Plants that blow and ship empty plastic bottles pack them in layers inside a large bag. By hand this is dull work, and light bottles fall over. They need a floor-standing robotic case packer. It takes bottles from a conveyor in single file, forms layers and sets them into boxes lined with a bag. One operator takes out the full bags and lines the boxes again while the machine runs.

The machine stands indoors in a dry packing hall and runs two shifts. The bottle entry and the operator's box side must stay open during work, yet nobody may reach a dangerous movement. It must pass through a normal hall and be moved now and then. Change parts for each bottle format are accepted.

The maker builds special packaging machines. It has welding, sheet-metal, machining and assembly shops, and suppliers for castings, mouldings, profiles, coatings and catalogue automation parts.

| Subject | Target or limit |
|---|---|
| Yearly volume | 40 machines |
| Output, reference bottle | 6,000 an hour |
| Reference bottle | 63 mm across, 200 high, neck 27, 25 g; layer of 6 rows of 9 |
| Bottle range | 35 x 35 x 60 to 250 x 250 x 250 mm |
| Pack range | 300 to 600 mm square |
| Heaviest row, heaviest layer | 1 kg, 5 kg |
| Floor space in working order | 2.9 x 2.1 m |
| Height, at any moment | 3.1 m |
| Mass | 1,200 kg |
| Bottle conveyor | top 900 mm above the floor |
| Supply | 380 V, three phases with neutral and earth, at most 6 kW; air at 6 bar |
| Safety | ISO 13855, EN 60204-1 |

---

**What the numbers ask**

At 6,000 bottles an hour a row of nine is due every 5.4 s and a layer of 54 every 32 s. The bottles weigh almost nothing, so the loads are the machine's own moving parts. Height and length are the tight limits.

**Decisions**

1. **Boxes go round a loop.** A straight lane needs an open deck at both ends. Each deck adds 783 mm, which would make the machine 3,436 long against 2,900. I use two roller lanes, 850 apart, and one deck. A full box rolls out in the front lane. One pusher moves the relined box to the back lane, the rollers take it in, and a second pusher brings it to the filling place. Rolling 833 mm at 0.2 m/s and pushing 850 mm at 0.3 m/s take about 7 s, well inside a layer's 32 s.

2. **Two gantries, one for rows and one for layers.** One gantry with both tools would spend 6 x 3.7 = 22 s on rows and about 5 s on the layer. It would also have to travel 815 mm sideways between the two stations, twice. That leaves about 3 s for valves and settling, so I separate the jobs. A clamp takes each row by its necks from the infeed belt, at 900, to a collating belt at 1,090. There the rows close up against a fence while the belt slips under them. A vacuum head carries the layer forward into the box.

3. **The layer lift is a telescope.** The head must sink about 900 mm to the floor of the box. The fabric tower over a single ram would have to fold by the whole 940 from its rest down to the lower buffer. With its folded height of 217 the machine would stand about 3,280 high. In two stages the outer ram moves half as far, and the top stays at 2,810. One belt does both: one run is clamped to the carriage, the other to the inner ram, which so moves twice as far.

4. **Drives.**

| Axis | Need | Rated |
|---|---|---|
| Row travel | 28 kg | 1.27 x 5 x 0.95 / 0.0239 = 253 N, or 9 m/s² |
| Row lift | 19 kg x 9.81 = 186 N | 253 N |
| Layer travel | 64 kg | 2.39 x 10 x 0.95 / 0.0255 = 892 N, or 14 m/s² |
| Layer lift | (22 + 2 x 24) kg x 9.81 = 687 N | 2.39 x 12 x 0.95 / 0.0255 = 1,070 N |

   The masses are estimates with payload. The inner ram counts double at the belt. Both lifts have spring brakes; the layer's holds 3.2 x 12 / 0.0255 = 1,510 N. The layer carriage is pulled by a belt on each side through a cross shaft, since a single belt would pull 283 mm off the middle.

5. **A welded frame with milled rail seats.** The main tubes are 80 x 80 x 4. Half the layer gantry, 314 N, bends a gantry beam of 1,590 by about 0.1 mm. Welding distorts far more than that, so each travel rail lies on a pad that is milled and tapped after welding, against a milled shoulder.

6. **The vacuum head.** It works at 50 mbar, which empty bottles bear. Over a 15 mm foam hole that would give 0.88 N, and over 54 of them 48 N, less than the 49 N of a 5 kg layer. So the foam holes are 20 mm and give 1.57 N each, against 0.25 N for the reference bottle. A neck of 27 then has 3.5 mm all round to seal on. Behind each hole is a 3 mm bore. With a bottle missing it leaks about 23 L/min, against the ejector's nominal 300.

7. **Formats.** The infeed lane is set from 36 to 262, the fence and layer guides for packs of 300 to 600. Clamp bars, head with skirts, and boxes are change parts. Every box stands in the middle of the same pallet, so the stops never move.

8. **Open sides, guarded.** Curtains close the deck end. Those in the lanes are muted only while a pallet rolls through. The clamp works too near the bottle entry for a curtain, so a scanner watches the floor: 1,600 x 0.25 + 1,180 = 1,580 mm out from the clamp. The doors stay locked until all axes stand. The pushers run at 1.8 bar, 804 mm² x 0.18 = 145 N, because hands can reach the deck.

**Making 40 a year**

No piece justifies a mould or a die.

- Frame: 38 S235 tubes, sawn, drilled in jigs, welded and powder-coated. Closed tubes need vent holes. Covers use M4 threads in the wall, larger screws mostly rivet nuts.
- Covers, ducts, brackets and conveyor sides: laser-cut and folded sheet, with clinch nuts where the back is out of reach.
- Carriages, uprights and motor plates: 6061 plate, laser-cut or milled, left bare. Rams are sawn aluminium tube.
- Panes: routed polycarbonate, 5 mm.
- Slide strips, stops and dead plate: sawn acetal.
- Boxes: folded aluminium walls on an HDPE pallet.
- Bought: rails, servos, gearboxes, belts, rollers, gearmotors, air parts, bellows, hinges, safety devices and all electronics.

**Cables and hoses**

The cabinet stands in the base behind a sealed door that opens with a key. Leads rise in a duct at the rear middle post and reach the carriages through energy chains. From each carriage they hang in a loop to its ram. Hoses for jaws and ejector run down inside the rams.

**Assembly and service**

1. Weld, mill the pads, coat; fit feet and castors.
2. Fit frame sensors, ducts, lanes, guide rods, pushers and cabinet.
3. Bring in the infeed belt through the front and the collating belt through the left side, each as a unit, and lower them into place.
4. Screw on the travel rails, lower each bench-built lift on to its blocks, fit the travel drives and then the heads.
5. Set in the boxes; fit roofs, bellows, curtains, panels, doors and pendant.

The slot bellows unhook for greasing the rails. Jack screws tension every toothed and conveyor belt. The belt gearmotors slide off outward.

**Check against the brief**

| Target | Verdict |
|---|---|
| 6,000 an hour | To be tested. A row cycle works out at 3.7 s of 5.4: crossings 1.5, lifts 1.5, jaws 0.7. Light bottles must also be tried on the slipping belt, where they may fall |
| Bottles up to 250 | Met; the largest passes 12 above the collator's gearmotor |
| Bottles down to 60 high | Missed with the bars fitted. At the lowest working place they end at 963, above a bottle top of 960; that format needs lower-hanging bars, still to be worked out, as they must pass over the lane guides, which end at 941. The foam there ends at 480 over a box floor at 300, so all bottles under 180 high need a deeper head, by up to 120 |
| Packs 300 to 600 | Met by fence and guides; heads and boxes for the other formats are still to be designed |
| Row of 1 kg | Met by the lift, 186 of 253 N; grip on the necks to be tested |
| Layer of 5 kg | Lift: met with this head, 687 of 1,070 N; larger heads are to be weighed. Suction at 50 mbar: met for 54 bottles while the lift's ramps stay under 7 m/s², as the holes give 54 x 1.57 = 85 N against 49 N of weight. The reference layer weighs 13 N. Missed for five 1 kg rows of five, where they give 25 x 1.57 = 39 N. The head for these needs foam holes of 30 mm, which give 25 x 3.53 = 88 N. In 1 kg rows of two a bottle weighs 4.9 N; these need holes of 44 mm, which give 7.6 N each, and necks that cover them. The seal of all three sizes on the necks is to be tested |
| 2.9 x 2.1 m | Met: 2,653 x 1,880, pendant parked. Open: swung forward, it reaches up to 678 from the arm's pivot with its grip, past 2,100, and the scanner's field lies before the front. The buyer must say whether these count; if so, the arm needs a stop and the bottle entry a guard tunnel |
| 3.1 m | Met: 2,818 at the top buffer, over the screw heads |
| 1,200 kg | Estimated 1,000; to be weighed |
| Entry at 900 | Met |
| 380 V, 6 kW; air at 6 bar | Met: about 3.2 kW |
| Moved through a hall | The castors carry 4 x 500 kg against about 1,000. Doorways must pass 1,880 x 2,810; the buyer has to give theirs |
| Two shifts | Not shown: the lives of rails, belts, bellows and cable loops have to be worked out, at 667 rows an hour |
| One operator | Two layers of 200 fit a box of 535, so one is due every 65 s; emptying and lining it is to be timed |
| ISO 13855, EN 60204-1 | Designed to both, for packs over 450 with the layer lift's speed limit set. The nearest curtain leaves this head 270 / 2,000 = 0.135 s to stop, one for the 600 pack 0.08 s; stopping times to be measured, and the speed cut if they are longer |

**Trade-offs I accept**

- Heads for packs over 450 come so near the curtains that the layer lift may then only run at half speed, 667 mm/s at the head. Its drive monitors that limit as a safety function, which takes a dearer drive and a motor with a safety-rated encoder. We set the limit, under a password, on each machine before it gets its first such head. From then on it holds for every head, so that none has to be told apart, and costs under 2 s a layer, of 32.
- The box for the 600 pack is 638 wide, wider than its pallet. With 670 between the deck upright and the deck pusher's arm it would pass them by only 21 and 11 mm. Hands reach in there, fingers need 25 (ISO 13854), and a pallet may stand 5 off its stop. So the two stand 638 + 2 x 25 + 5 = 693 apart, which costs 23 mm of the machine's length.
- Box walls must pass under beams at 905, so they can't be much over 600 high.
- Neither travel axis has a holding brake; the drives stop them.

To the buyer: the model that follows doesn't yet have the 30 and 44 mm foam holes, the lower bars or the deeper head. The foam holes hold up bottles over 105 g, at which 1.57 N is only 1.5 times the weight. The deeper head holds up bottles under 180 high, the bars only the lowest.

design.py (build123d, millimetres) builds the pieces and their assembly, and ends with product, the parts list, where each made piece names the folder of its shop programs. Its other words: bodies: what moves as one, the first standing still; joins: how the copies of a body hold; joints: a tree, each at 0 in the pose drawn; stops: copies that meet at the end of a range; couples: gears, screws, belts and cables; cables: drawn only; order: each copy with the way it comes from, and how far; show: about six seconds of the product at work; slings: cloth or cord fast to two bodies; bends: pressed aside as the other moves; yearly: how many are made in a year; spec: the ratings, loads, sizes and flows of such a product; drives: what moves each axis; tools: tool points with their payload. Part 1 of 7:

FILE: design.py
"""Bottle bagging case packer: a row gantry and a telescopic layer gantry over two belts and a box deck."""
import math
from collections import defaultdict, namedtuple
from contextlib import contextmanager
from functools import cache
from types import SimpleNamespace as Sizes

from build123d import *


X, Y, Z = Vector(1, 0, 0), Vector(0, 1, 0), Vector(0, 0, 1)
BOTH = (-1, 1)
CUT = Mode.SUBTRACT

# ---- Frame
CELL_L, CELL_W, ROOF_Z, DECK_L = 1800, 1750, 2000, 2583
TUBE, SLIM, WALL, TUBE_R = 80, 40, 4, 6
HALF, SET_BACK = TUBE / 2, 2
BASE_Z, RING_Z = 120, 1695
BASE_TOP, RING_TOP = BASE_Z + TUBE, RING_Z + TUBE
CROSS_L, POST_L = CELL_W - 2 * TUBE, RING_Z - BASE_TOP
MID_X, MID_Y = 965, CELL_W / 2
LEFT_BAY, RIGHT_BAY = MID_X - HALF - TUBE, CELL_L - TUBE - MID_X - HALF
SILL_TOP, DOOR_SILL_TOP, WAIST_TOP, TRANSOM_Z = 895, 940, 985, 1445
JAMB_X, PROP_X, SPINE_Y = 1670, 1740, 870
BELT_BEARER_X = (620, 1600)
LANE_BEARER_X = (1100, 2225)
CABINET_BEARER_Y = 1570
VENT_D, VENT_AT = 6, 70  # lets the air out of a tube that is welded shut
COVER_SCREW = 4  # the largest thread that is tapped in a tube's wall; larger screws go into rivet nuts
FOOT_D, FOOT_H, FOOT_STUD, FOOT_L, FOOT_PLATE = 150, 22, 20, 150, (60, 20)
CASTOR_X, CASTOR_PLATE, CASTOR_HOLES = (250, 2350), (130, 64, 12), (70, 46)
CASTOR_H, CASTOR_D, CASTOR_W, CASTOR_TRAIL = 100, 75, 46, 12

# ---- Covers
SKIN, SHEET, PLATE, PANE, SEAM = 1.5, 2, 3, 5, 1
CORNER_FACE, CORNER_SIDE, CORNER_Z = 92, 70, BASE_Z
CORNER_SCREWS_Z, CORNER_SCREWS_IN = (285, 800), (62, 45)
PANEL_X0, PANEL_X1 = CORNER_FACE + SEAM, CELL_L - CORNER_FACE - SEAM
PANEL_Y0, PANEL_Y1 = CORNER_SIDE + SEAM, CELL_W - CORNER_SIDE - SEAM
FRONT_SEAM, WAIST_SEAM = 925, 945
LEFT_BAY_SCREWS, RIGHT_BAY_SCREWS, SIDE_SCREWS = (130, 510, 890), (1040, 1335, 1620), (130, 480, 830, 920, 1270, 1620)
FRONT_LEFT_SCREWS, FRONT_RIGHT_SCREWS = (160, 510, 860), (MID_X, 1315, 1665)
PANEL_EDGE, HEADER_EDGE = 20, 12
FASCIA_IN, FASCIA_LIP, FASCIA_SEAM, NOTCH_X, NOTCH_Y = 12, 32, 1022, 1690, 105
FASCIA_H = ROOF_Z - SKIN - RING_TOP
LIP_SCREW = FASCIA_IN + 19
HOOD_Y, HOOD_H, HOOD_LEAN, HOOD_LIP, HOOD_FOOT = (30, 1700), 80, 22, 16, 46
HOOD_SCREWS, LID_SCREWS = (-780, -260, 260, 780), 124
ROOF_SLOT_Y = (200, 1590)
SADDLE_Z = ROOF_Z + HOOD_H + 2
PLEAT, FABRIC, SLOT_PLEAT, SLOT_FOLDS, LID_H = 13, 1, 18, 32, 35
HOOK_WALL, HOOK_PLAY, HOOK_LEGS = 1.5, 0.15, (12, 30)
WINDOW_Z, WINDOW_LAP = (990, 1690), 35
SIDE_WINDOW_Y, REAR_WINDOW_X = (85, 1665), (95, 920)
DOOR_X, DOOR_Z, DOOR_LAP = (1000, 1645), (950, 1710), 6
DOOR_HINGES_Z, DOOR_HANDLE = (1114, 1607), (1050, 1316)
REAR_DOOR_X, REAR_DOOR_Z, REAR_DOOR_W = (1005, 1645), (1030, 1450), 318
REAR_HINGES_Z, REAR_HANDLE = (1100, 1380), (288, 1375)
HINGE_H, HINGE_LEAF, HINGE_GAP, HINGE_RISE, HINGE_HOLES = 70, 25, 3, 11, (15, 22)
HANDLE_HOLES = 90
DOOR_KEY, DOOR_KEY_HOLES, DOOR_KEY_DOWN, REAR_KEY_OUT = (60, 16, 6), 44, 11, 250
DOOR_LOCK, DOOR_LOCK_HOLES, DOOR_LOCK_IN, DOOR_TONGUE = (120, 30, 30), 104, 22, (14, 3, 24)
BEACON_AT, BEACON_D, BEACON_STEM, BEACON_TIER = (1692, 1680), 50, 120, 65

# ---- Pendant
ARM_AT, ARM_Z, ARM_REACH = (1755, 45), 1848, 408
ARM_TUBE, ARM_WALL, ARM_JOINT, ARM_SOCKET, ARM_BORE, ARM_FOOT_H = 70, 5, 80, (45, 80), 36, 10
PENDANT, PENDANT_DEEP, PENDANT_R, PENDANT_Z = 392, 160, 14, 1302
PENDANT_TOP = PENDANT_Z + PENDANT / 2
SWIVEL_H, COUPLING_H, COUPLING_SEAT = 20, 62, 27
ARM_FOOT_SCREWS, PENDANT_EXIT_X = [(x, y) for x in (-27, 27) for y in (-26, 18)], 780
PILLAR_D, PILLAR_PITCH = 12, 330
SCREEN, SCREEN_CUT, SCREEN_UP, SCREEN_HOLES = (272, 196), (240, 164), 21, (256, 180)
BUTTON_HOLE, BUTTON_PITCH, BUTTON_DOWN, BUTTON_DEEP = 22.3, 72, 120, 47  # IEC 60947-5-1 mounting hole
GRIP_D, GRIP_L, GRIP_OUT, GRIP_R = 16, 250, 66, 24

# ---- Gantry drives
RAIL_PITCH = 60  # ISO 12090 profile rails
GUIDE_15 = Sizes(size=15, w=15, h=15, waist=11, screw=4, sink=5.3, top=28, gap=4.3, block=(62, 34), steel=39, holes=(26, 26), deep=5, kg_m=1.45)
GUIDE_20 = Sizes(size=20, w=20, h=17.5, waist=14.6, screw=5, sink=8.5, top=30, gap=4.6, block=(78, 44), steel=50, holes=(36, 32), deep=6, kg_m=2.21)
GUIDE_25 = Sizes(size=25, w=23, h=22, waist=16.6, screw=6, sink=9, top=40, gap=5.5, block=(84, 48), steel=58, holes=(35, 35), deep=8, kg_m=3.21)
HTD_5 = Sizes(name="5M", pitch=5, teeth=30, w=15, land=0.57, back=1.13, depth=2.1, face=22, flange=51, hub=33, clamp=60)
HTD_8 = Sizes(name="8M", pitch=8, teeth=20, w=20, land=0.69, back=1.54, depth=3.4, face=26, flange=57, hub=38, clamp=64)
SERVO_60 = Sizes(size=60, pilot=50, circle=70, screw=5, shaft=14, out=14, out_l=40, key=5, gear_l=80, motor_l=92, brake_l=27, ratio=5, torque=1.27,
                 name="60", overload=3)
SERVO_80 = Sizes(size=80, pilot=70, circle=90, screw=6, shaft=19, out=20, out_l=45, key=6, gear_l=105, motor_l=108, brake_l=33, ratio=10, torque=2.39,
                 name="80", overload=1.8)  # the drive's torque limit keeps within the gearbox's rating
SERVO_80_LIFT = Sizes(**{**vars(SERVO_80), "name": "80 two-stage", "gear_l": 111, "ratio": 12})
SERVO_RPM, GEAR_YIELD, MOTOR_FLANGE, MOTOR_SHAFT_L, SOCKET_H = 3000, 0.95, 8, 30, 18
BELT_OUT, HUB_GAP, KEY_RISE = 23, 2, 2.5  # the belt's middle and the pulley's hub, from the plate that carries them
CLAMP_W, CLAMP_T, CLAMP_HOLES = 42, 10, (40, 31)
BEARING_6001, BEARING_RIM, BEARING_SPAN = (12, 28, 8), 17.1, 22
SLEEVE, SEAT_GRIP, IDLER_FLOAT = (8.2, 24), 0.02, 0.4  # sleeve and land are so much short, so that the screw clamps only inner rings and spacer
SHAFT_D, UCFL_BOLTS, UCFL_FLANGE, UCFL_H = 20, 90, 12, 33  # UCFL204
PAD_W, PAD_T, PAD_END, PAD_STOCK, PAD_SHOULDER_BACK = 50, 12, 40, 15, 45
LEAD_IN = 1
BUFFER_H = 26
LIFT_BUFFER = Sizes(name="End buffer", d=24, screw=6, sink=7)
TRAVEL_BUFFER = Sizes(name="Travel buffer", d=40, screw=10, sink=12)
COLLAR_L, COLLAR_SLIT = 16, 1.5
DRIVE_Y, IDLER_Y = 1620, 140
BRACKET_T, BRACKET_R, BRACKET_FOOT, BRACKET_W, BRACKET_SCREW, BRACKET_PITCH, TENSION = 6, 8, 75, 96, 52, 50, 10
MOTOR_PLATE_T, MOTOR_PLATE_LAP, IDLER_PLATE, IDLER_SCREWS = 10, 75, (50, -22, 95), (45, 76)
JACK_BLOCK, JACK_GAP, JACK_HOLES, JACK_SCREW, IDLER_SLOT = (20, 40), 15, 24, 40, 7.2
JACK_LUG, JACK_LUG_T, JACK_UP = ((-13, 12), (-30, 34)), 12, 24  # about the edge of the gantry beam
GUSSET, GUSSET_T, GUSSET_SCREWS = (60, 155, 24), 12, ((16, 44), (90, 135))
RAM_WALL, RAM_R, FLANGE_T = 6, 2, 12
# Travel is from buffer to buffer. The working places lie 15 to 30 inside, and the drives brake for them on a ramp that a stop only steepens.
ROW = Sizes(name="Row", x=460, y=428, axis_x=490, gauge=280, span=190, travel=(-20, 912), guide=GUIDE_20, belt=HTD_5, servo=SERVO_60, belt_sides=(-1,),
            plate=(-200, 205, 134), plate_t=12, window=(-40, -45, 92), upright_w=180, gusset_y=55, sink=5.5,
            lift=(-325, 100), lift_servo=SERVO_60, lift_guide=GUIDE_15, rail_gap=36, block_z=(1865, 1965), clamp_z=1870,
            ram=(60, 60), ram_z=(1517, 2365), motor_z=2405, idler_z=1685, cap_z=2447,
            tower=(210, 286), tower_y=385, folds=15, lid=(70, 205), hood=228)
LAYER = Sizes(name="Layer", x=1397, y=847, axis_x=1350, gauge=440, span=250, travel=(-425, 508), guide=GUIDE_25, belt=HTD_8, servo=SERVO_80, belt_sides=BOTH,
              plate=(-357, 263, 170), plate_t=15, window=(-190, -90, 121), upright_w=220, gusset_y=80, sink=6.5,
              lift=(-470, 5), lift_servo=SERVO_80_LIFT, lift_guide=GUIDE_20, rail_gap=60, block_z=(1885, 2025), clamp_z=1883,
              ram=(80, 100), ram_z=(1560, 2665), motor_z=2715, idler_z=1619, cap_z=2772,
              tower=(520, 450), tower_y=847, folds=27, lid=(260, 220), hood=536)
LOOP_ARM, LOOP_ARM_SCREWS, LOOP_Z, LOOP_OUT, PLATE_TRIM = (38, 46), (22, 38), 2018, 13, 10  # each lift's leads hang in a loop ahead of its carriage
for belt in (HTD_5, HTD_8):
    belt.r = belt.teeth * belt.pitch / (2 * math.pi)
    belt.outside = round(belt.r + belt.back, 1)
for unit in (ROW, LAYER):
    unit.plate_z = RING_TOP + PAD_T + unit.guide.top
    unit.plate_top = unit.plate_z + unit.plate_t
    unit.pulley_up = unit.plate_top + unit.belt.outside - RING_TOP
    unit.face = unit.ram[0] / 2 + unit.lift_guide.top  # from the ram's middle to the upright
    unit.rail_l = unit.travel[1] - unit.travel[0] + unit.span + unit.guide.block[0]
    unit.lift_rail_l = unit.lift[1] - unit.lift[0] + unit.block_z[1] - unit.block_z[0] + unit.lift_guide.block[0]
    unit.loop_y = unit.y - unit.plate[2] - LOOP_OUT
    unit.loop_ends = (Vector(unit.x + unit.face + unit.plate_t / 2, unit.loop_y, LOOP_Z),
                      Vector(unit.x + (LOOP_ARM[0] - unit.ram[0]) / 2, unit.loop_y, unit.plate_top - unit.lift[0] + 20))  # on the upright, on the ram
CROSS_SHAFT_X, COUPLING, KEY_L = (1006, 1642), (45, 100), 22
CROSS_KEYS_X, COUPLING_X = (1022, 1071, 1627), 990
INNER_RAM, INNER_WALL, INNER_TOP, INNER_LOOP_Y = 80, 4, 2295, LAYER.y - 78
SLIDE_BLOCK_Z, SLIDE_CLAMP_Z, SLIDE_PLATE, SLIDE_T, SLIDE_SCREWS = (2110, 2250), 2179, (-62, 110, 230), 12, (44, 56)
SADDLE_RIM, SADDLE_PILLARS = 14, (1180, 140)
GUIDE_PLAY = 0.15

# ---- Heads
# The machine takes bottles from 35 x 35 x 60 to 250 x 250 x 250 and packs from 300 to 600 square. It stands set for 6 x 9 bottles of 500 ml.
# The padded clamp bars, the vacuum head with its skirts and the boxes are change parts, one set for each format.
# Under 180 of bottle height the head is built deeper by the difference.
ROW_BEAM, ROW_BEAM_L, ROW_BEAM_WALL, ROW_FLANGE, ROW_FLANGE_HOLES = 60, 660, 8, (80, 150), (30, 120)
ROW_BEAM_Z = ROW.ram_z[0] - FLANGE_T - ROW_BEAM
GRIPPER_Y, GRIPPER_HOLES, JAW_OUT, JAW, JAW_STROKE = 290, (15, (28, 50)), 140, 30, 110  # the pads close from 224 to 4
HANGER, HANGER_SCREWS, SPLITTER_UP = (10, 30, 120), (61, 77), 60
BAR, BAR_L, BAR_DOWN, JAW_PAD = (20, 25), 800, 172, 8
BOTTLE, BOTTLE_H, NECK, LAYER_GRID, SUCTION_D, FOAM_HOLE = 63, 200, 27, (6, 9), 3, 20  # the 500 ml format
PAD_L = LAYER_GRID[1] * BOTTLE - 12  # the pads take one row only: they end 23 short of the gated bottle's neck, which the bare bars pass by 8 a side
SKIRT_PLAY, SKIRT_ABOVE_BELT, HEAD_PLAY = 3, 57, 11  # a side over the layer; 14 above the fence at any bottle height; a side in the box
HEAD_X = LAYER.x - LAYER.face - SLIDE_T - INNER_RAM / 2
HEAD, HEAD_Z, FOAM_T, PLENUM_H, SHIM_T, HEAD_LID_T = (LAYER_GRID[0] * BOTTLE + 2 * SKIRT_PLAY, 580), 1390, 20, 20, 2, 8
PLENUM_WALL, PLENUM_FLOOR, PLENUM_RIB, PLENUM_R = 18, 4, 12, 12
HEAD_TOP = HEAD_Z + FOAM_T + PLENUM_H + SHIM_T + HEAD_LID_T
GASKET_T, SHIM_D, VACUUM = 3, 12, 0.05  # the lid squeezes the foam gasket down to the shims; bar below the room, which empty bottles bear
TOOL_PLATE, TOOL_HOLES, DOWEL = 160, 130, (8, 20)
SKIRT, SKIRT_CORNER, SKIRT_SCREWS = (430, 205), 25, (-150, 0, 150)
SKIRT_TOP = HEAD_Z - BOTTLE_H + SKIRT_ABOVE_BELT + SKIRT[1]
VACUUM_SWITCH_AT, VACUUM_SWITCH_H = (-60, 140), 40
EJECTOR, EJECTOR_X, EJECTOR_HOLES, EJECTOR_PORT = (46, 380, 42), 145, 360, 20

# ---- Belts
DRUM_D, DRUM_WALL, DRUM_GAP, BAND_T, SIDE_FOOT, BED_LIP, BED_BACK = 50, 3, 8, 2, 36, 30, 58
JOURNAL_PLUG, JOURNAL_COLLAR, DRIVE_JOURNAL, PLAIN_JOURNAL, JOURNAL_KEY = 20, 4, 121, 46, 66
GEARMOTOR_HOLES, GEARMOTOR_L = 48, 104
MOUNT, MOUNT_T, MOUNT_SCREWS = ((-37, 60), (-40, 62)), 6, ((50, -30), (50, 51), (-20, 51))  # the screws stand clear of the worm housing
INFEED = Sizes(name="Infeed", drum=(ROW.x, 780), way=-Y, length=700, width=166, band=140, top=900, rise=41, floor=820, feet=(90, 610), bed_screws=(110, 350, 610))
COLLATOR = Sizes(name="Collator", drum=(340, 1325), way=X, length=1365, width=634, band=610, top=1090, rise=8, floor=WAIST_TOP,
                 feet=tuple(x - 340 for x in BELT_BEARER_X), bed_screws=(110, 490, 870, 1280))
INFEED.motor_side, COLLATOR.motor_side = 1, -1
INFEED.take_up, COLLATOR.take_up = 4, 12  # left for the jack screws: 0.5 and 0.8% of each belt
TAKE_UP_SLIDE, CROWN, DRAIN_D, GUARD_OUT = 30, 0.5, 8, 44
SIDE_ENDS, INFEED_HEAD = (62, 32), 64
TRAY_X, TRAY_Y, TRAY_WALLS = (85, 900), (SLIM, SPINE_Y - SLIM / 2), (113, 40, 73, 150)
TRAY_CUT = (548, 790, 685, 832)  # the gearmotor hangs through it, with room to slide off its journal
GUIDE_POST, GUIDE_POST_Z, GUIDE_POST_Y, GUIDE_POST_SCREWS = 25, (833, 944), (225, 630), (10, 28)
BOTTLE_GUIDE, BOTTLE_GUIDE_Y, BOTTLE_GUIDE_Z, BOTTLE_LANE = (10, 32), (60, 696), 925, 66
STEM_D, STEM_L, SLIDE_BORE, THUMB_L, TRAY_SCREWS = 10, 80, 7, 16, (150, 280, 720, 850)
ROW_STOP_Y, ROW_STOP_T, GATE_Y, GATE_STROKE, EYES_Y = 712, 24, 112, 10, (176, 672)
FENCE_X, FENCE_BAR, FENCE_Z, PACK = HEAD_X + LAYER_GRID[0] * BOTTLE / 2, (20, 12), 1116.5, (300, 600)
FENCE_RANGE = tuple(HEAD_X + pack / 2 - FENCE_X for pack in PACK)
CHEEK_T, CHEEK_SCREWS, CHEEK_DOWN, CHEEK_EDGE = 6, (-72, -36), 96.5, 17
LAYER_GUIDE, LAYER_GUIDE_T, LAYER_GUIDE_L, LAYER_LEAD_IN, LAYER_PLAY = 18, 15, 600, (100, 12), 3
DEAD_PLATE, DEAD_PLATE_NOSE = (140, 67, 5), (12, 1)  # its bevelled nose ends 13 short of the tail roller's crown
ROW_EYE_AT, ROW_EYE_PLATE = (746, 1125), (40, -88, 18)

# ---- Deck
LANES_Y, LANE_W, LANE_X, LANE_H, LANE_FOOT = (450, 1300), 470, (980, 2403), 82, 38
ROLLER_D, ROLLER_TOP, ROLLER_PITCH, ROLLERS, FIRST_ROLLER, AXLE_D = 38, 285, 145, 9, 1110, 12
ROLLER_Z, MOTOR_ROLLER = ROLLER_TOP - ROLLER_D / 2, 4
CORD_D, CORD_R, GROOVES = 4, 16, (185, 210)
STRIP, STRIPS_X, STOP_RISE = (20, 40), (1182, 1472, 1907, 2197), 6
STRIP_TOP = ROLLER_TOP - 1  # a pallet that rolls along its lane overhangs the strips without touching
PALLET, BOX, BOX_H, BOX_HIGH_WALL, BOX_FOOT, BOX_SLIT, BOX_PLAY = (530, 676, 15), (HEAD[0] + 2 * (PLATE + HEAD_PLAY + SHEET), 604), 535, 572, 28, 7, 2
# Every box stands in the middle of the same pallet, so the stops serve all formats. That of the 600 pack is 638 wide, with its feet turned in:
# it overhangs the stops, and crosses 30 clear of the deck upright and 25 clear of the deck pusher's arm, for fingers.
BOX_X, STATIONS_X = (2050, HEAD_X), (2108, HEAD_X)
BOX_SCREWS, BOX_CORNER, BOX_CORNER_Z, PALLET_CHAMFER = (240, 140), 25, (240, 430), 2
BOX_STOP, BOX_STOPS_APART = (50, 12, 55), 400
DECK_RAIL, DECK_RAIL_X, DECK_RAIL_Y, END_RAIL_X = (30, 50), (890, 2503), 103, 2538
ROD_D, RODS_Z, SIDE_ROD_X, END_ROD_Y = 12, (293, 328), (980, 2513), (110, 1640)
ROD_BRACKET, ROD_BRACKETS_X, ROD_BRACKETS_Y = (40, 6, 135), (1030, 1560, 2070, 2463), (170, 875, 1580)
DECK_POST, DECK_POST_STUD, POST_PLATE = (20, 240), (10, 30), (44, 60, 12)
TIE_PLATE, TIE_PLATE_AT, TIE_SLOT, TIE_SCREWS = (240, 70, 6), (1955, 45), (120, 28), 200
PUSHER_OUT, PUSHER_STROKE, PUSHER_HOME = (370, 355), 850, 230
PUSHER_X = (STATIONS_X[0] + PUSHER_OUT[0], STATIONS_X[1] - PUSHER_OUT[1])
PUSHER_BODY, PUSHER_END, PUSHER_SLIDE, PUSHER_HOLES = (50, 52), 100, (60, 110, 80), (30, 70)
BLADE, BLADE_Y, BLADE_Z, PUSHER_ARM = (525, 8, 40), 110, 293, (50, 170, 40)
FILL_Y = LANES_Y[1] - PUSHER_STROKE + BOX_PLAY
ROLLER_CARD_X, ROLLER_CARD_Z, STRIP_SCREWS = 1762, 243, (18, 32)
BOX_EYE_Z, MUTING_X, CYLINDER_SWITCH, SWITCH_HOLES = 276, (1875, 1620), (30, 8, 6), 20
SENSOR_BOX, SENSOR_BOX_HOLES, PORT_PITCH, PORT_Z, UNDER_LANES = (30, 150, 26), 138, 22, 216, 182

# ---- Controls
CABINET_X, CABINET_Y, CABINET_H = (150, 860), 1520, 680
CABINET_W, CABINET_DEEP = CABINET_X[1] - CABINET_X[0], CELL_W - CABINET_Y
CABINET_ENTRY, SIDE_ENTRY = (690, 848, 1660, 1708), (1616, 240, 50)
BACK_PLATE, BACK_PLATE_HOLES, SPACER = (670, 620), (630, 580), (14, 10)
DEVICE_Y = CABINET_Y + SHEET + SPACER[1] + PLATE
DRIVES_Z, DIN_Z, DIN_L = 700, 440, 600  # EN 60715 rail, 35 x 7.5
DRIVES_X = {"row travel": 240, "row lift": 305, "layer travel": 375, "layer lift": 450, "infeed": 535, "collator": 625}
DRIVE_400, DRIVE_750, INVERTER, TERMINALS = (45, 160, 160), (55, 170, 160), (72, 160, 160), (150, 60, 50)
TERMINALS_X, DIN_SCREWS = 765, (214, 304, 795)
DIN_DEVICES = {"Breaker": ((72, 75, 85), (260,)), "Contactor": ((45, 90, 80), (335, 390)), "Safety relay": ((45, 115, 100), (440,)),
               "Power supply": ((63, 115, 125), (500,)), "Fuse block": ((24, 90, 90), (546,)), "Controller": ((220, 85, 100), (670,))}
ISOLATOR_AT, GLAND_AT, FAN_AT, OUTLET_AT = (195, 830), (183, 260), (700, 300), (420, 780)
AIR_AT, AIR_OUT, AIR_ENTRY_X, REAR_STOP_AT = (1190, 887), 36, 1080, (1420, 850)
CABINET_MOUTH, CABINET_DOOR, CABINET_DOOR_LIP, SEAL = ((280, 845), (215, 865)), ((266, 918), (197, 883)), 16, (12, 4)
CABINET_HINGES_Z, LOCK_IN, LOCK_DEEP, LOCK_REACH, LOCK_RAMP, FILTER = (330, 750), 24, 15, 36, 2.5, (130, 4, 14)
RESISTOR, RESISTOR_X, TOOTHED_T = (40, 20, 130), 192, 0.6
ISOLATOR_BODY, ISOLATOR_HOLES = 56, 74
FAN, FAN_HOLES, VENT_SLOT, VENT_PITCH, VENT_ROWS = 120, 105, (84, 5), 11, 8
VALVES_AT, EARTH_STUD, DOOR_EARTH, PANEL_EARTH = (1620, 520), (833, 600), (815, 460), (240, 290)
FLOOR_EARTH_X, SHELL_EARTH_Y, FRAME_EARTH_Y, EARTH_WINDOW = 740, 1652, 1700, (90, 24)
ROOF_DUCT_X, ROOF_DUCT_Y, DUCT_H, DUCT_DROP_Y = (685, 835), (50, 1700), 40, (1510, 1655)
DUCT_SEAM, SPLICE_L = 1400, 100
RISER_X, RISER_Z, RISER_DEEP = (680, 985), (890, 1560), 56
TROUGH_X, TROUGH_Y, TROUGH_Z, TROUGH_H, TROUGH_STRAPS_Y = (1651, 1717), (230, 1450), 1558, 24, (280, 1400)
STRAP_W, TOW_W, TOW_X = 50, 58, {"Row": 620, "Layer": 1575}
BUSH_D, WIDE_BUSH_D, LOOP_AHEAD = 25, 30, {"Row": 40, "Layer": 260}
CHAIN, CHAIN_INSIDE, CHAIN_END, CHAIN_END_HOLES, CHAIN_Y = (48, 23), (38, 17), (54, 20, 26), (46, 40), 1250
CHAIN_X = {"Row": 715, "Layer": 1681}
CHAIN_Z = {"Row": (RING_TOP + SKIN + CHAIN_END[2] / 2, 1945), "Layer": (TROUGH_Z + SKIN + CHAIN_END[2] / 2, 1730)}
CURTAIN, CURTAIN_X, CURTAIN_Z, LANE_CURTAIN_Z = (20, 14), 1774, (910, 1670), (360, 880)
SCANNER, SCANNER_HOLES, SCANNER_Y = (80, 85), 96, 360
HOME_Y, HOME_GAP, HOME_SWITCH = 320, 3, (-36, 48)
SERVO_LEAD, POWER_LEAD, CONTROL_LEAD, SENSOR_LEAD, HOSE, VACUUM_HOSE, CABLE_BEND = 9, 8, 6, 4, 6, 8, 3.3
RISER_ROWS, DROP_Y, UNDER_RING = (1698, 1684, 1670), 1545, RING_Z - 6
GATE_HOSE_X = 245

# ---- Screws
PITCH = {3: 0.5, 4: 0.7, 5: 0.8, 6: 1, 8: 1.25, 10: 1.5, 16: 1.5, 20: 2.5}
CLEARANCE = {3: 3.4, 4: 4.5, 5: 5.5, 6: 6.6, 8: 9, 10: 11}
CAP_HEAD = {3: (5.5, 2.5), 4: (7, 3), 5: (8.5, 4), 6: (10, 5), 8: (13, 6), 10: (16, 8)}  # diameter, key
BUTTON_HEAD = {4: (7.6, 2.2, 2.5), 5: (9.5, 2.75, 3), 6: (10.5, 3.3, 4), 8: (14, 4.4, 5)}  # diameter, height, key
SUNK_HEAD = {4: (8.96, 2.48, 2.5), 5: (11.2, 3.1, 3), 6: (13.44, 3.72, 4)}
NUT = {4: (7, 3.2), 5: (8, 4.7), 6: (10, 5.2), 8: (13, 6.8), 10: (16, 8.4), 20: (30, 10)}  # across flats, height
CLINCH = {4: (5.4, 7.9, 2), 5: (6.4, 8.7, 2), 6: (8.7, 11, 4)}  # shank, body, height
RIVET_NUT = {5: (7, 10, 12, 5.5), 6: (9, 12, 15, 6.5), 8: (11, 14, 16, 8)}  # hole, head, length as set, length of thread
LENGTHS = (6, 8, 10, 12, 16, 20, 25, 30, 35, 40, 45, 50, 55, 60, 65, 70, 80, 90)
STANDARD = {"Cap": "ISO4762", "Button": "ISO7380", "Countersunk": "ISO10642", "Set": "ISO4026"}

# ---- Materials and finishes
STEEL, SHEET_STEEL, STAINLESS, ALUMINIUM, SHEET_ALUMINIUM = "mild steel S235", "steel DC01", "stainless steel 304", "aluminium 6061-T6", "aluminium 5052-H32"
WHITE, GREY, LIGHT, BLACK = "#e6e6e6 paint", "#8a8a8a paint", "#bdbdbd paint", "#262626 paint"
BRONZE_PANE, SMOKED_PANE = "#a88c68 clear plastic", "#2e2b28 clear plastic"


# =============================== Features that many pieces share ===============================

Bore = namedtuple("Bore", "at way d depth kind")  # kind: plain, flat (counterbore), sunk, reamed, tapped (through), blind (tapped)
HOLES = defaultdict(list)  # each piece's hole table, in its own coordinates; the screwed joints of the layout fill it
SECTION_PLANE = {"X": Plane.YZ, "Y": Plane.XZ, "Z": Plane.XY}
ALONG = {"X": X, "Y": Y, "Z": Z}


def block(x0, x1, y0, y1, z0, z1, mode=Mode.ADD):
    with Locations(((x0 + x1) / 2, (y0 + y1) / 2, (z0 + z1) / 2)):
        Box(abs(x1 - x0), abs(y1 - y0), abs(z1 - z0), mode=mode)


def slab(w, l, z0, z1, r=0, at=(0, 0), mode=Mode.ADD):
    """A rectangle about a point, with round corners, extruded from z0 to z1."""
    with BuildSketch(Plane.XY.offset(z0)) as outline:
        with Locations(at):
            RectangleRounded(w, l, r) if r else Rectangle(w, l)
    extrude(outline.sketch, amount=z1 - z0, mode=mode)


def rod(d, start, way, length, mode=Mode.ADD):
    with Locations(Plane(origin=start, z_dir=way)):
        Cylinder(d / 2, length, align=(Align.CENTER, Align.CENTER, Align.MIN), mode=mode)


def disc(d, z0, z1, mode=Mode.ADD):
    rod(d, (0, 0, z0), Z, z1 - z0, mode)


def run(sketch, axis, start, end, mode=Mode.ADD):
    """Extrudes a section along an axis. The section's coordinates are y, z for X; x, z for Y; x, y for Z."""
    extrude((SECTION_PLANE[axis] * sketch).moved(Location(ALONG[axis] * start)), amount=end - start, dir=ALONG[axis], mode=mode)


def prism(points, axis, start, end, mode=Mode.ADD):
    run(Face(Wire.make_polygon(points)), axis, start, end, mode)


def panel(axis, u, v, start, end, r=0, mode=Mode.ADD):
    """A flat rectangle from u[0] to u[1] and v[0] to v[1], square to an axis."""
    with BuildSketch() as outline:
        with Locations((mean(u), mean(v))):
            RectangleRounded(span(u), span(v), r) if r else Rectangle(span(u), span(v))
    run(outline.sketch, axis, start, end, mode)


def slots(axis, centres, length, width, angle, start, end, mode=CUT):
    with BuildSketch() as outline:
        with Locations(*centres):
            SlotOverall(length, width, rotation=angle)
    run(outline.sketch, axis, start, end, mode)


def turned(points, mode=Mode.ADD):
    """Revolves an outline of (radius, z) about Z."""
    revolve(Plane.XZ * Face(Wire.make_polygon(points)), Axis.Z, mode=mode)


def tube(axis, w, h, length, wall=WALL, r=TUBE_R):
    with BuildSketch() as section:
        RectangleRounded(w, h, r)
        RectangleRounded(w - 2 * wall, h - 2 * wall, r - wall, mode=CUT) if r > wall else Rectangle(w - 2 * wall, h - 2 * wall, mode=CUT)
    run(section.sketch, axis, 0, length)


def fold(points, t, axis, start, end, r=None):
    """Bent sheet of thickness t, lying to the left of a line of points, with the inside radius r."""
    line = [Vector(p) for p in points]
    ways = [(b - a).normalized() for a, b in zip(line, line[1:])]
    lefts = [Z.cross(w) for w in ways]
    other = [p + (a + b) * (t / (1 + a.dot(b))) for p, a, b in zip(line, lefts[:1] + lefts, lefts + lefts[-1:])]
    section = Face(Wire.make_polygon(line + other[::-1]))
    for k in range(1, len(line) - 1):
        outer, inner = (line[k], other[k]) if ways[k - 1].cross(ways[k]).Z > 0 else (other[k], line[k])
        for corner, radius in ((inner, r or t), (outer, (r or t) + t)):
            section = section.fillet_2d(radius, [section.vertices().sort_by_distance(corner)[0]])
    run(section, axis, start, end)


def pan(w, l, walls, t):
    """A sheet with four walls folded up (at -x, +x, -y, +y), relieved at the corners."""
    a, b, relief, gap = w / 2, l / 2, 2 * t + 1, t + 0.3
    fold([(-a, walls[0]), (-a, 0), (a, 0), (a, walls[1])], t, "Y", relief - b, b - relief)
    fold([(-b, walls[2]), (-b, 0), (b, 0), (b, walls[3])], t, "X", relief - a, a - relief)
    for side, across, along in zip(BOTH, walls[:2], walls[2:]):
        block(side * a, side * (a - t), gap - b, b - gap, relief + t, across)
        block(gap - a, a - gap, side * b, side * (b - t), relief + t, along)


def hexagon(flats, z0, z1, mode=Mode.ADD):
    with BuildSketch() as outline:
        RegularPolygon(flats / 2, 6, major_radius=False)
    run(outline.sketch, "Z", z0, z1, mode)


def drill(name):
    """Cuts the holes of a piece's table. A blind thread is drilled three pitches deeper."""
    patterns = defaultdict(list)
    for hole in HOLES[name]:
        patterns[hole.d, hole.depth, hole.kind].append(Plane(origin=hole.at, z_dir=hole.way))
    from_mouth = dict(align=(Align.CENTER, Align.CENTER, Align.MIN), mode=CUT)
    for (d, depth, kind), mouths in patterns.items():
        with Locations(*mouths):
            Cone(d / 2, d / 2 - depth, depth, **from_mouth) if kind == "sunk" else Cylinder(d / 2, depth, **from_mouth)
            if kind == "blind":
                Cylinder((d - PITCH[d]) / 2, depth + 3 * PITCH[d], **from_mouth)


def span(pair):
    return pair[1] - pair[0]


def mean(pair):
    return (pair[0] + pair[1]) / 2


def about(size, middle=0):
    return middle - size / 2, middle + size / 2


def inset(pair, by):
    return pair[0] + by, pair[1] - by


def corners(w, l):
    return [(i * w / 2, j * l / 2) for i in BOTH for j in BOTH]


def bolt_square(servo):
    return corners(*[servo.circle / math.sqrt(2)] * 2)


# =============================== Frame ===============================

@cache
def make_front_base_beam():
    with BuildPart() as part:
        tube("X", TUBE, TUBE, DECK_L - SET_BACK)
        drill("Front base beam")
    return part.part


@cache
def make_rear_base_beam():
    with BuildPart() as part:
        tube("X", TUBE, TUBE, DECK_L - SET_BACK)
        drill("Rear base beam")
    return part.part


@cache
def make_left_base_beam():
    with BuildPart() as part:
        tube("Y", TUBE, TUBE, CROSS_L)
        drill("Left base beam")
    return part.part


@cache
def make_deck_end_beam():
    with BuildPart() as part:
        tube("Y", TUBE, TUBE, CROSS_L)
        drill("Deck end beam")
    return part.part


@cache
def make_lane_bearer():
    with BuildPart() as part:
        tube("Y", SLIM, TUBE, CROSS_L)
        drill("Lane bearer")
    return part.part


@cache
def make_pusher_bearer():
    with BuildPart() as part:
        tube("Y", SLIM, TUBE, CROSS_L)
        drill("Pusher bearer")
    return part.part


@cache
def make_cabinet_bearer():
    with BuildPart() as part:
        tube("X", SLIM, TUBE, PUSHER_X[1] - SLIM / 2 - TUBE)
        drill("Cabinet bearer")
    return part.part


@cache
def make_closed_end_post():
    with BuildPart() as part:
        tube("Z", TUBE, TUBE, POST_L)
        drill("Closed end post")
    return part.part


@cache
def make_front_deck_end_post():
    with BuildPart() as part:
        tube("Z", TUBE, TUBE, POST_L)
        drill("Front deck end post")
    return part.part


@cache
def make_rear_deck_end_post():
    with BuildPart() as part:
        tube("Z", TUBE, TUBE, POST_L)
        drill("Rear deck end post")
    return part.part


@cache
def make_front_middle_post():
    with BuildPart() as part:
        tube("Z", TUBE, SLIM, POST_L)
        drill("Front middle post")
    return part.part


@cache
def make_rear_middle_post():
    with BuildPart() as part:
        tube("Z", TUBE, SLIM, POST_L)
        drill("Rear middle post")
    return part.part


@cache
def make_infeed_sill():
    with BuildPart() as part:
        tube("X", SLIM, TUBE, LEFT_BAY)
        drill("Infeed sill")
    return part.part


@cache
def make_door_sill():
    with BuildPart() as part:
        tube("X", SLIM, TUBE, RIGHT_BAY)
        drill("Door sill")
    return part.part


@cache
def make_rear_left_girt():
    with BuildPart() as part:
        tube("X", SLIM, TUBE, LEFT_BAY)
        drill("Rear left girt")
    return part.part


@cache
def make_rear_right_girt():
    with BuildPart() as part:
        tube("X", SLIM, TUBE, RIGHT_BAY)
        drill("Rear right girt")
    return part.part


@cache
def make_transom():
    with BuildPart() as part:
        tube("X", SLIM, TUBE, RIGHT_BAY)
        drill("Transom")
    return part.part


@cache
def make_left_girt():
    with BuildPart() as part:
        tube("Y", SLIM, TUBE, CROSS_L)
        drill("Left girt")
    return part.part


@cache
def make_right_girt():
    with BuildPart() as part:
        tube("Y", SLIM, TUBE, CELL_W - TUBE - SPINE_Y + SLIM / 2)
    return part.part


@cache
def make_spine():
    with BuildPart() as part:
        tube("X", SLIM, TUBE, PROP_X - 1.5 * SLIM)
        drill("Spine")
    return part.part


@cache
def make_collator_bearer():
    with BuildPart() as part:
        tube("Y", SLIM, TUBE, CELL_W - SPINE_Y - 1.5 * SLIM)
        drill("Collator bearer")
    return part.part


@cache
def make_deck_upright():
    with BuildPart() as part:
        tube("Z", SLIM, SLIM, WAIST_TOP - TUBE - BASE_TOP)
        drill("Deck upright")
    return part.part


@cache
def make_front_jamb():
    with BuildPart() as part:
        tube("Z", SLIM, SLIM, RING_Z - DOOR_SILL_TOP)
        drill("Front jamb")
    return part.part


@cache
def make_rear_jamb():
    with BuildPart() as part:
        tube("Z", SLIM, SLIM, TRANSOM_Z - WAIST_TOP)
        drill("Rear jamb")
    return part.part


@cache
def make_front_top_beam():
    with BuildPart() as part:
        tube("X", TUBE, TUBE, CELL_L - 2 * SET_BACK)
        drill("Front top beam")
    return part.part


@cache
def make_rear_top_beam():
    with BuildPart() as part:
        tube("X", TUBE, TUBE, CELL_L - 2 * SET_BACK)
        drill("Rear top beam")
    return part.part


@cache
def make_left_top_beam():
    with BuildPart() as part:
        tube("Y", TUBE, TUBE, CROSS_L)
        drill("Left top beam")
    return part.part


@cache
def make_right_top_beam():
    with BuildPart() as part:
        tube("Y", TUBE, TUBE, CROSS_L)
        drill("Right top beam")
    return part.part


@cache
def make_middle_top_beam():
    with BuildPart() as part:
        tube("Y", TUBE, TUBE, CROSS_L)
        drill("Middle top beam")
    return part.part


@cache
def make_gantry_beam():
    with BuildPart() as part:
        tube("Y", TUBE, TUBE, CROSS_L)
        drill("Gantry beam")
    return part.part


def rail_pad(unit):
    """Seat, shoulder and threads are cut after welding, each pair of pads in one setting."""
    length = unit.rail_l + 2 * PAD_END
    slab(length, PAD_W, 0, PAD_T)
    block(*inset(about(length), PAD_SHOULDER_BACK), unit.guide.w / 2, PAD_W / 2, PAD_T, PAD_STOCK)


@cache
def make_row_rail_pad():
    with BuildPart() as part:
        rail_pad(ROW)
        drill("Row rail pad")
    return part.part


@cache
def make_layer_rail_pad():
    with BuildPart() as part:
        rail_pad(LAYER)
        drill("Layer rail pad")
    return part.part


@cache
def make_jack_lug():
    with BuildPart() as part:
        (inner, outer), (low, high) = JACK_LUG
        prism([(inner, 0), (0, 0), (0, low), (outer, low), (outer, high), (inner, high)], "Y", *about(JACK_LUG_T))
        drill("Jack lug")
    return part.part


@cache
def make_foot_plate():
    with BuildPart() as part:
        slab(FOOT_PLATE[0], FOOT_PLATE[0], -FOOT_PLATE[1], 0, 5)
        drill("Foot plate")
    return part.part


@cache
def make_post_plate():
    with BuildPart() as part:
        slab(*POST_PLATE[:2], -POST_PLATE[2], 0, 5, (-8, 0))  # inside the base beam, under a deck post
        drill("Post plate")
    return part.part


@cache
def make_castor_plate():
    with BuildPart() as part:
        slab(*CASTOR_PLATE[:2], -CASTOR_PLATE[2], 0, 5)
        drill("Castor plate")
    return part.part


@cache
def make_levelling_foot():
    with BuildPart() as part:
        turned([(0, 0), (FOOT_D / 2, 0), (FOOT_D / 2, 10), (FOOT_D / 2 - 8, 15), (24, FOOT_H), (0, FOOT_H)])
        hexagon(30, FOOT_H, FOOT_H + 16)
        disc(FOOT_STUD, FOOT_H, FOOT_L)
    return part.part


@cache
def make_foot_lock_nut():
    with BuildPart() as part:
        hexagon(NUT[20][0], 0, NUT[20][1])
        disc(FOOT_STUD, 0, NUT[20][1], CUT)
    return part.part


@cache
def make_castor_fork():
    with BuildPart() as part:
        slab(84, 60, -4, 0, 6)
        disc(CASTOR_W + 12, -16, -4)
        for side in BOTH:
            cheek = [(-22, -14), (22, -14), (CASTOR_TRAIL + 16, -66), (CASTOR_TRAIL + 6, -76), (CASTOR_TRAIL - 12, -76)]
            prism(cheek, "Y", *about(4, side * (CASTOR_W / 2 + 2.5)))
        rod(12, (CASTOR_TRAIL, -CASTOR_W / 2 - 8, CASTOR_D / 2 - CASTOR_H), Y, CASTOR_W + 16)
        drill("Castor fork")
    return part.part


@cache
def make_castor_wheel():
    with BuildPart() as part:
        disc(CASTOR_D, *about(CASTOR_W))
        fillet(part.edges().filter_by(GeomType.CIRCLE), 5)
        disc(12.1, *about(CASTOR_W), CUT)
    return part.part


@cache
def make_tube_plug():
    with BuildPart() as part:
        slab(TUBE, TUBE, 0, 4, TUBE_R)
        slab(TUBE - 2 * WALL, TUBE - 2 * WALL, -18, 0, TUBE_R - WALL)  # its ribs are drawn as the tube squeezes them
        slab(TUBE - 14, TUBE - 14, -18, 0, mode=CUT)
    return part.part


# =============================== Covers ===============================

def corner_cover(notch=0):
    """An angle over a corner post; at the deck end it is notched over the base beam, at its lower (-1) or upper (1) end."""
    h = (RING_TOP - CORNER_Z) / 2
    fold([(-SKIN, CORNER_SIDE), (-SKIN, -SKIN), (CORNER_FACE, -SKIN)], SKIN, "Z", -h, h)
    if notch:
        block(-SKIN, 2 * SKIN, -SKIN, CORNER_SIDE, notch * h, notch * (h - BASE_TOP + CORNER_Z - 2), CUT)


def fascia(length, cut_back=()):
    """A channel along X with its face at y = 0. Its lips are cut back where they would meet a neighbour's."""
    fold([(FASCIA_LIP, FASCIA_H), (0, FASCIA_H), (0, 0), (FASCIA_LIP, 0)], SHEET, "X", 0, length)
    for end in cut_back:
        for z in (0, FASCIA_H):
            block(*about(2 * FASCIA_LIP, end * length), 0, FASCIA_LIP, *about(4 * SHEET + 2, z), CUT)


def roof_slot(unit):
    panel("Z", about(unit.hood - 2 * HOOD_FOOT, unit.axis_x), ROOF_SLOT_Y, -SKIN, 0, 5, CUT)


def hood_end(unit):
    a = unit.hood / 2
    prism([(-a, 0), (a, 0), (a - HOOD_LEAN, HOOD_H), (HOOD_LEAN - a, HOOD_H)], "Y", 0, SHEET)


def tower_bellows(unit):
    """Pleated fabric between two end frames."""
    (w, l), h, count = unit.tower, unit.cap_z - SADDLE_Z - PLATE, 2 * unit.folds
    for wall, mode in ((0, Mode.ADD), (FABRIC, CUT)):
        rings = [(2 * (wall + PLEAT * (k % 2)), SHEET + (h - 2 * SHEET) * k / count) for k in range(count + 1)]
        loft([Face.make_rect(w - less, l - less, Plane.XY.offset(z)) for less, z in rings], ruled=True, mode=mode)
    for z in (0, h - SHEET):
        with BuildSketch() as frame:
            Rectangle(w, l)
            Rectangle(w - 2 * SADDLE_RIM, l - 2 * SADDLE_RIM, mode=CUT)
        run(frame.sketch, "Z", z, z + SHEET)


def slot_length(unit, side):
    return side * (inset(HOOD_Y, SHEET)[side > 0] - unit.tower_y) - unit.tower[1] / 2 - HOOK_WALL - HOOK_PLAY


def bellows_hook(unit):
    """Hangs over the housing's end plate, its long leg inside; it lifts off when the rails are greased."""
    slit, across = SHEET / 2 + HOOK_PLAY, about(unit.hood - 2 * (HOOD_LEAN + HOOD_LIP + HOOK_PLAY))
    block(*across, *about(2 * (slit + HOOK_WALL)), 0, HOOK_WALL)
    for side, leg in zip(BOTH, HOOK_LEGS):
        block(*across, side * slit, side * (slit + HOOK_WALL), -leg, 0)


def slot_bellows(unit, side):
    """Flat pleats that close the housing's slot, from the saddle (y = 0) to the hook. Their stiffeners slide on the housing's feet."""
    length, across, count = slot_length(unit, side), about(unit.hood - 2 * (HOOD_LEAN + HOOD_LIP + 3)), 2 * SLOT_FOLDS
    crests = [(1 + (length - 2) * k / count, HOOD_H - SLOT_PLEAT * (k % 2)) for k in range(count + 1)]
    prism(crests + [(y, z - 3) for y, z in crests[::-1]], "X", *across)
    for y, _ in crests[::16]:
        block(*across, y - 1, y + 1, SHEET + 1, HOOD_H)
    block(*across, -8, 2, HOOD_H, SADDLE_Z - ROOF_Z)


def saddle(unit):
    """The tower's foot, about the tower's middle: a frame with a tongue that lies on the upright."""
    (w, l), x, y = unit.tower, unit.x + unit.face - unit.axis_x, unit.y - unit.tower_y
    slab(w, l, 0, PLATE, 3)
    slab(w - 2 * SADDLE_RIM, l - 2 * SADDLE_RIM + 4, 0, PLATE, 3, mode=CUT)
    block(x, w / 2 - 3, y - unit.upright_w / 2, l / 2 - 3, 0, PLATE)


def vent_slots(at):
    slots("Y", [(at[0], at[1] + VENT_PITCH * (k - (VENT_ROWS - 1) / 2)) for k in range(VENT_ROWS)], *VENT_SLOT, 0, 0, SHEET)


@cache
def make_corner_cover():
    with BuildPart() as part:
        corner_cover()
        drill("Corner cover")
    return part.part


@cache
def make_front_deck_corner_cover():
    with BuildPart() as part:
        corner_cover(1)
        drill("Front deck corner cover")
    return part.part


@cache
def make_rear_deck_corner_cover():
    with BuildPart() as part:
        corner_cover(-1)
        drill("Rear deck corner cover")
    return part.part


@cache
def make_front_left_panel():
    with BuildPart() as part:
        panel("Y", (PANEL_X0, FRONT_SEAM - SEAM), (BASE_Z, SILL_TOP), -SKIN, 0, 2)
        drill("Front left panel")
    return part.part


@cache
def make_front_right_panel():
    with BuildPart() as part:
        panel("Y", (FRONT_SEAM + SEAM, PANEL_X1), (BASE_Z, SILL_TOP), -SKIN, 0, 2)
        drill("Front right panel")
    return part.part


@cache
def make_front_header():
    with BuildPart() as part:
        panel("Y", (PANEL_X0, FRONT_SEAM), (RING_Z, RING_TOP), -SKIN, 0, 2)
        drill("Front header")
    return part.part


@cache
def make_door_surround():
    with BuildPart() as part:
        panel("Y", (FRONT_SEAM + SEAM, PANEL_X1), (SILL_TOP + SEAM, RING_TOP), -SKIN, 0, 2)
        panel("Y", inset(DOOR_X, DOOR_LAP), inset(DOOR_Z, DOOR_LAP), -SKIN, 0, 3, CUT)
        drill("Door surround")
    return part.part


@cache
def make_right_header():
    with BuildPart() as part:
        panel("X", (PANEL_Y0, PANEL_Y1), (RING_Z, RING_TOP), 0, SKIN, 2)
        drill("Right header")
    return part.part


@cache
def make_side_panel():
    with BuildPart() as part:
        panel("X", (PANEL_Y0 - MID_Y, -SEAM), (BASE_Z, WAIST_SEAM), *about(SKIN), 2)
        drill("Side panel")
    return part.part


@cache
def make_side_surround():
    with BuildPart() as part:
        panel("X", (PANEL_Y0, PANEL_Y1), (WAIST_SEAM + SEAM, RING_TOP), -SKIN, 0, 2)
        panel("X", inset(SIDE_WINDOW_Y, WINDOW_LAP), inset(WINDOW_Z, WINDOW_LAP), -SKIN, 0, 3, CUT)
        drill("Side surround")
    return part.part


@cache
def make_side_window():
    with BuildPart() as part:
        slab(span(SIDE_WINDOW_Y), span(WINDOW_Z), 0, PANE, 6)
        drill("Side window")
    return part.part


@cache
def make_service_panel():
    with BuildPart() as part:
        panel("Y", (PANEL_X0, MID_X - SEAM), (BASE_Z, WAIST_SEAM), 0, SKIN, 2)  # the cabinet's fixed front
        panel("Y", *CABINET_MOUTH, 0, SKIN, 5, CUT)
        panel("Y", *[about(ISOLATOR_BODY + 2, middle) for middle in ISOLATOR_AT], 0, SKIN, 4, CUT)
        drill("Service panel")
    return part.part


@cache
def make_cabinet_door():
    with BuildPart() as part:
        low, high = CABINET_DOOR[1]
        fold([(CABINET_DOOR_LIP, high), (0, high), (0, low), (CABINET_DOOR_LIP, low)], SHEET, "X", *CABINET_DOOR[0])
        vent_slots(FAN_AT)
        vent_slots(OUTLET_AT)
        drill("Cabinet door")
    return part.part


@cache
def make_cabinet_door_seal():
    with BuildPart() as part:
        panel("Y", *[inset(pair, -SEAL[0]) for pair in CABINET_MOUTH], -SEAL[1], 0, 8)  # squeezed by a quarter
        panel("Y", *CABINET_MOUTH, -SEAL[1], 0, 5, CUT)
    return part.part


@cache
def make_rear_panel():
    with BuildPart() as part:
        panel("Y", (MID_X + SEAM, PANEL_X1), (BASE_Z, WAIST_SEAM), 0, SKIN, 2)
        drill("Rear panel")
    return part.part


@cache
def make_rear_window_surround():
    with BuildPart() as part:
        panel("Y", (PANEL_X0, MID_X), (WAIST_SEAM + SEAM, RING_TOP), 0, SKIN, 2)
        panel("Y", inset(REAR_WINDOW_X, WINDOW_LAP), inset(WINDOW_Z, WINDOW_LAP), 0, SKIN, 3, CUT)
        drill("Rear window surround")
    return part.part


@cache
def make_rear_window():
    with BuildPart() as part:
        slab(span(REAR_WINDOW_X), span(WINDOW_Z), 0, PANE, 6)
        drill("Rear window")
    return part.part


@cache
def make_rear_door_surround():
    with BuildPart() as part:
        panel("Y", (MID_X + SEAM, PANEL_X1), (WAIST_SEAM + SEAM, RING_TOP), 0, SKIN, 2)
        panel("Y", inset(REAR_DOOR_X, DOOR_LAP), inset(REAR_DOOR_Z, DOOR_LAP), 0, SKIN, 3, CUT)
        drill("Rear door surround")
    return part.part


@cache
def make_front_door():
    with BuildPart() as part:
        panel("Z", (0, span(DOOR_X)), (0, span(DOOR_Z)), *about(PANE), 4)
        drill("Front door")
    return part.part


@cache
def make_rear_door():
    with BuildPart() as part:
        panel("Z", (0, REAR_DOOR_W), (0, span(REAR_DOOR_Z)), *about(PANE), 4)
        drill("Rear door")
    return part.part


@cache
def make_hinge_frame_leaf():
    with BuildPart() as part:
        block(7, HINGE_LEAF, -2 * PANE, 0, *about(HINGE_H))
        for z in (-HINGE_H / 2, 15):
            rod(12, (0, -HINGE_RISE, z), Z, 20)
            block(0, 8, -2 * PANE, -PANE, z, z + 20)
        rod(5, (0, -HINGE_RISE, -15), Z, 30)
        drill("Hinge frame leaf")
    return part.part

@cache
def make_hinge_door_leaf():
    with BuildPart() as part:
        block(-HINGE_LEAF, -7, -2 * PANE, -PANE, *about(HINGE_H))
        rod(12, (0, -HINGE_RISE, -14.9), Z, 29.8)
        block(-8, 0, -2 * PANE, -PANE, *about(29.8))
        rod(5.1, (0, -HINGE_RISE, -15), Z, 30, CUT)
        drill("Hinge door leaf")
    return part.part


@cache
def make_door_handle():
    with BuildPart() as part:
        panel("X", about(HANDLE_HOLES + 18), (-20, 38), -9, 9, 14)
        panel("X", about(HANDLE_HOLES - 18), (-20, 26), -9, 9, 6, CUT)
        block(-9, 9, -60, 60, -20, 0, CUT)
        drill("Door handle")
    return part.part


@cache
def make_long_fascia():
    with BuildPart() as part:
        fascia(FASCIA_SEAM - FASCIA_IN - SEAM)
        drill("Long fascia")
    return part.part


@cache
def make_front_fascia():
    with BuildPart() as part:
        fascia(NOTCH_X - FASCIA_SEAM - SEAM, cut_back=(1,))
        drill("Front fascia")
    return part.part


@cache
def make_notch_fascia():
    with BuildPart() as part:
        fold([(0, FASCIA_IN + SHEET - NOTCH_Y), (0, 0), (CELL_L - FASCIA_IN - NOTCH_X, 0)], SHEET, "Z", 0, FASCIA_H)
    return part.part


@cache
def make_right_fascia():
    with BuildPart() as part:
        fascia(CELL_W - FASCIA_IN - NOTCH_Y - 2 * SHEET - SEAM, cut_back=(0, 1))
        drill("Right fascia")
    return part.part


@cache
def make_rear_fascia():
    with BuildPart() as part:
        fascia(CELL_L - FASCIA_IN - FASCIA_SEAM - SEAM)
        drill("Rear fascia")
    return part.part


@cache
def make_left_fascia():
    with BuildPart() as part:
        fascia(CELL_W - 2 * (FASCIA_IN + SHEET + SEAM), cut_back=(0, 1))
        drill("Left fascia")
    return part.part


@cache
def make_row_roof():
    with BuildPart() as part:
        panel("Z", (FASCIA_IN, FASCIA_SEAM - SEAM), inset((0, CELL_W), FASCIA_IN), -SKIN, 0, 2)
        roof_slot(ROW)
        drill("Row roof")
    return part.part


@cache
def make_layer_roof():
    with BuildPart() as part:
        panel("Z", (FASCIA_SEAM + SEAM, CELL_L - FASCIA_IN), inset((0, CELL_W), FASCIA_IN), -SKIN, 0, 2)
        panel("Z", (NOTCH_X, CELL_L), (0, NOTCH_Y), -SKIN, 0, 2, CUT)
        roof_slot(LAYER)
        drill("Layer roof")
    return part.part


@cache
def make_housing_side():
    with BuildPart() as part:
        fold([(HOOD_LEAN + HOOD_LIP, HOOD_H), (HOOD_LEAN, HOOD_H), (0, 0), (HOOD_FOOT, 0)], SHEET, "Y", *about(span(HOOD_Y) - 2 * SHEET))
        drill("Housing side")
    return part.part


@cache
def make_row_housing_end():
    with BuildPart() as part:
        hood_end(ROW)
    return part.part


@cache
def make_layer_housing_end():
    with BuildPart() as part:
        hood_end(LAYER)
    return part.part


@cache
def make_row_tower_bellows():
    with BuildPart() as part:
        tower_bellows(ROW)
    return part.part


@cache
def make_layer_tower_bellows():
    with BuildPart() as part:
        tower_bellows(LAYER)
    return part.part


@cache
def make_row_front_slot_bellows():
    with BuildPart() as part:
        slot_bellows(ROW, -1)
    return part.part


@cache
def make_row_rear_slot_bellows():
    with BuildPart() as part:
        slot_bellows(ROW, 1)
    return part.part


@cache
def make_layer_front_slot_bellows():
    with BuildPart() as part:
        slot_bellows(LAYER, -1)
    return part.part


@cache
def make_layer_rear_slot_bellows():
    with BuildPart() as part:
        slot_bellows(LAYER, 1)
    return part.part


@cache
def make_row_bellows_hook():
    with BuildPart() as part:
        bellows_hook(ROW)
    return part.part


@cache
def make_layer_bellows_hook():
    with BuildPart() as part:
        bellows_hook(LAYER)
    return part.part


@cache
def make_row_saddle():
    with BuildPart() as part:
        saddle(ROW)
        drill("Row saddle")
    return part.part


@cache
def make_layer_saddle():
    with BuildPart() as part:
        saddle(LAYER)
        block(*about(30, SADDLE_PILLARS[0] - LAYER.axis_x), *about(LAYER.tower[1] - 6), 0, PLATE)
        drill("Layer saddle")
    return part.part


@cache
def make_saddle_pillar():
    with BuildPart() as part:
        disc(16, 0, SADDLE_Z - LAYER.plate_top)
        drill("Saddle pillar")
    return part.part


@cache
def make_row_tower_cap():
    with BuildPart() as part:
        slab(*ROW.tower, 0, PLATE, 3)
        slab(ROW.lid[0] - 30, ROW.lid[1] / 2, 0, PLATE, 5, mode=CUT)  # lets the bellows breathe
        drill("Row tower cap")
    return part.part


@cache
def make_layer_tower_cap():
    with BuildPart() as part:
        slab(*LAYER.tower, 0, PLATE, 3)
        slab(LAYER.lid[0] - 60, LAYER.lid[1] / 4, 0, PLATE, 5, mode=CUT)  # lets the bellows breathe
        drill("Layer tower cap")
    return part.part


@cache
def make_row_tower_lid():
    with BuildPart() as part:
        pan(*ROW.lid, [LID_H] * 4, SKIN)
        drill("Row tower lid")
    return part.part


@cache
def make_layer_tower_lid():
    with BuildPart() as part:
        pan(*LAYER.lid, [LID_H] * 4, SKIN)
        drill("Layer tower lid")
    return part.part


@cache
def make_lid_spacer():
    with BuildPart() as part:
        disc(10, 0, LID_H - SKIN)
        disc(6, 0, LID_H - SKIN, CUT)
    return part.part


@cache
def make_beacon_stem():
    with BuildPart() as part:
        turned([(4, 3), (17, 3), (17, 0), (36, 0), (36, 6), (16, 6), (16, 62), (9, 70), (9, BEACON_STEM - 12), (BEACON_D / 2, BEACON_STEM - 4), (BEACON_D / 2, BEACON_STEM), (4, BEACON_STEM)])
        drill("Beacon stem")
    return part.part


@cache
def make_amber_lens():
    with BuildPart() as part:
        disc(BEACON_D, 0, BEACON_TIER)
        chamfer(part.edges().filter_by(GeomType.CIRCLE), 1)
    return part.part


@cache
def make_red_lens():
    with BuildPart() as part:
        disc(BEACON_D, 0, BEACON_TIER)
        chamfer(part.edges().filter_by(GeomType.CIRCLE), 1)
    return part.part


@cache
def make_green_lens():
    with BuildPart() as part:
        disc(BEACON_D, 0, BEACON_TIER)
        fillet(part.edges().sort_by(Axis.Z)[-1], 4)
    return part.part


# =============================== Pendant ===============================

def arm_socket(axis, start, end, at=0):
    panel(axis, about(ARM_TUBE + 0.2), about(ARM_TUBE + 0.2, at), start, end, TUBE_R, CUT)


def push_button(head, height):
    """Its contacts lie behind the threaded neck."""
    mushroom = [(15, 0), (15, 7), (12, 9), (12, height - 12), (head / 2, height - 10), (head / 2, height - 3), (head / 2 - 4, height)]
    flush = [(head / 2, 0), (head / 2, height - 3), (12, height - 2), (11.5, height)]
    turned([(0, -BUTTON_DEEP), (9.5, -BUTTON_DEEP), (9.5, -14), (11, -14), (11, 0), *(mushroom if head > 30 else flush), (0, height)])
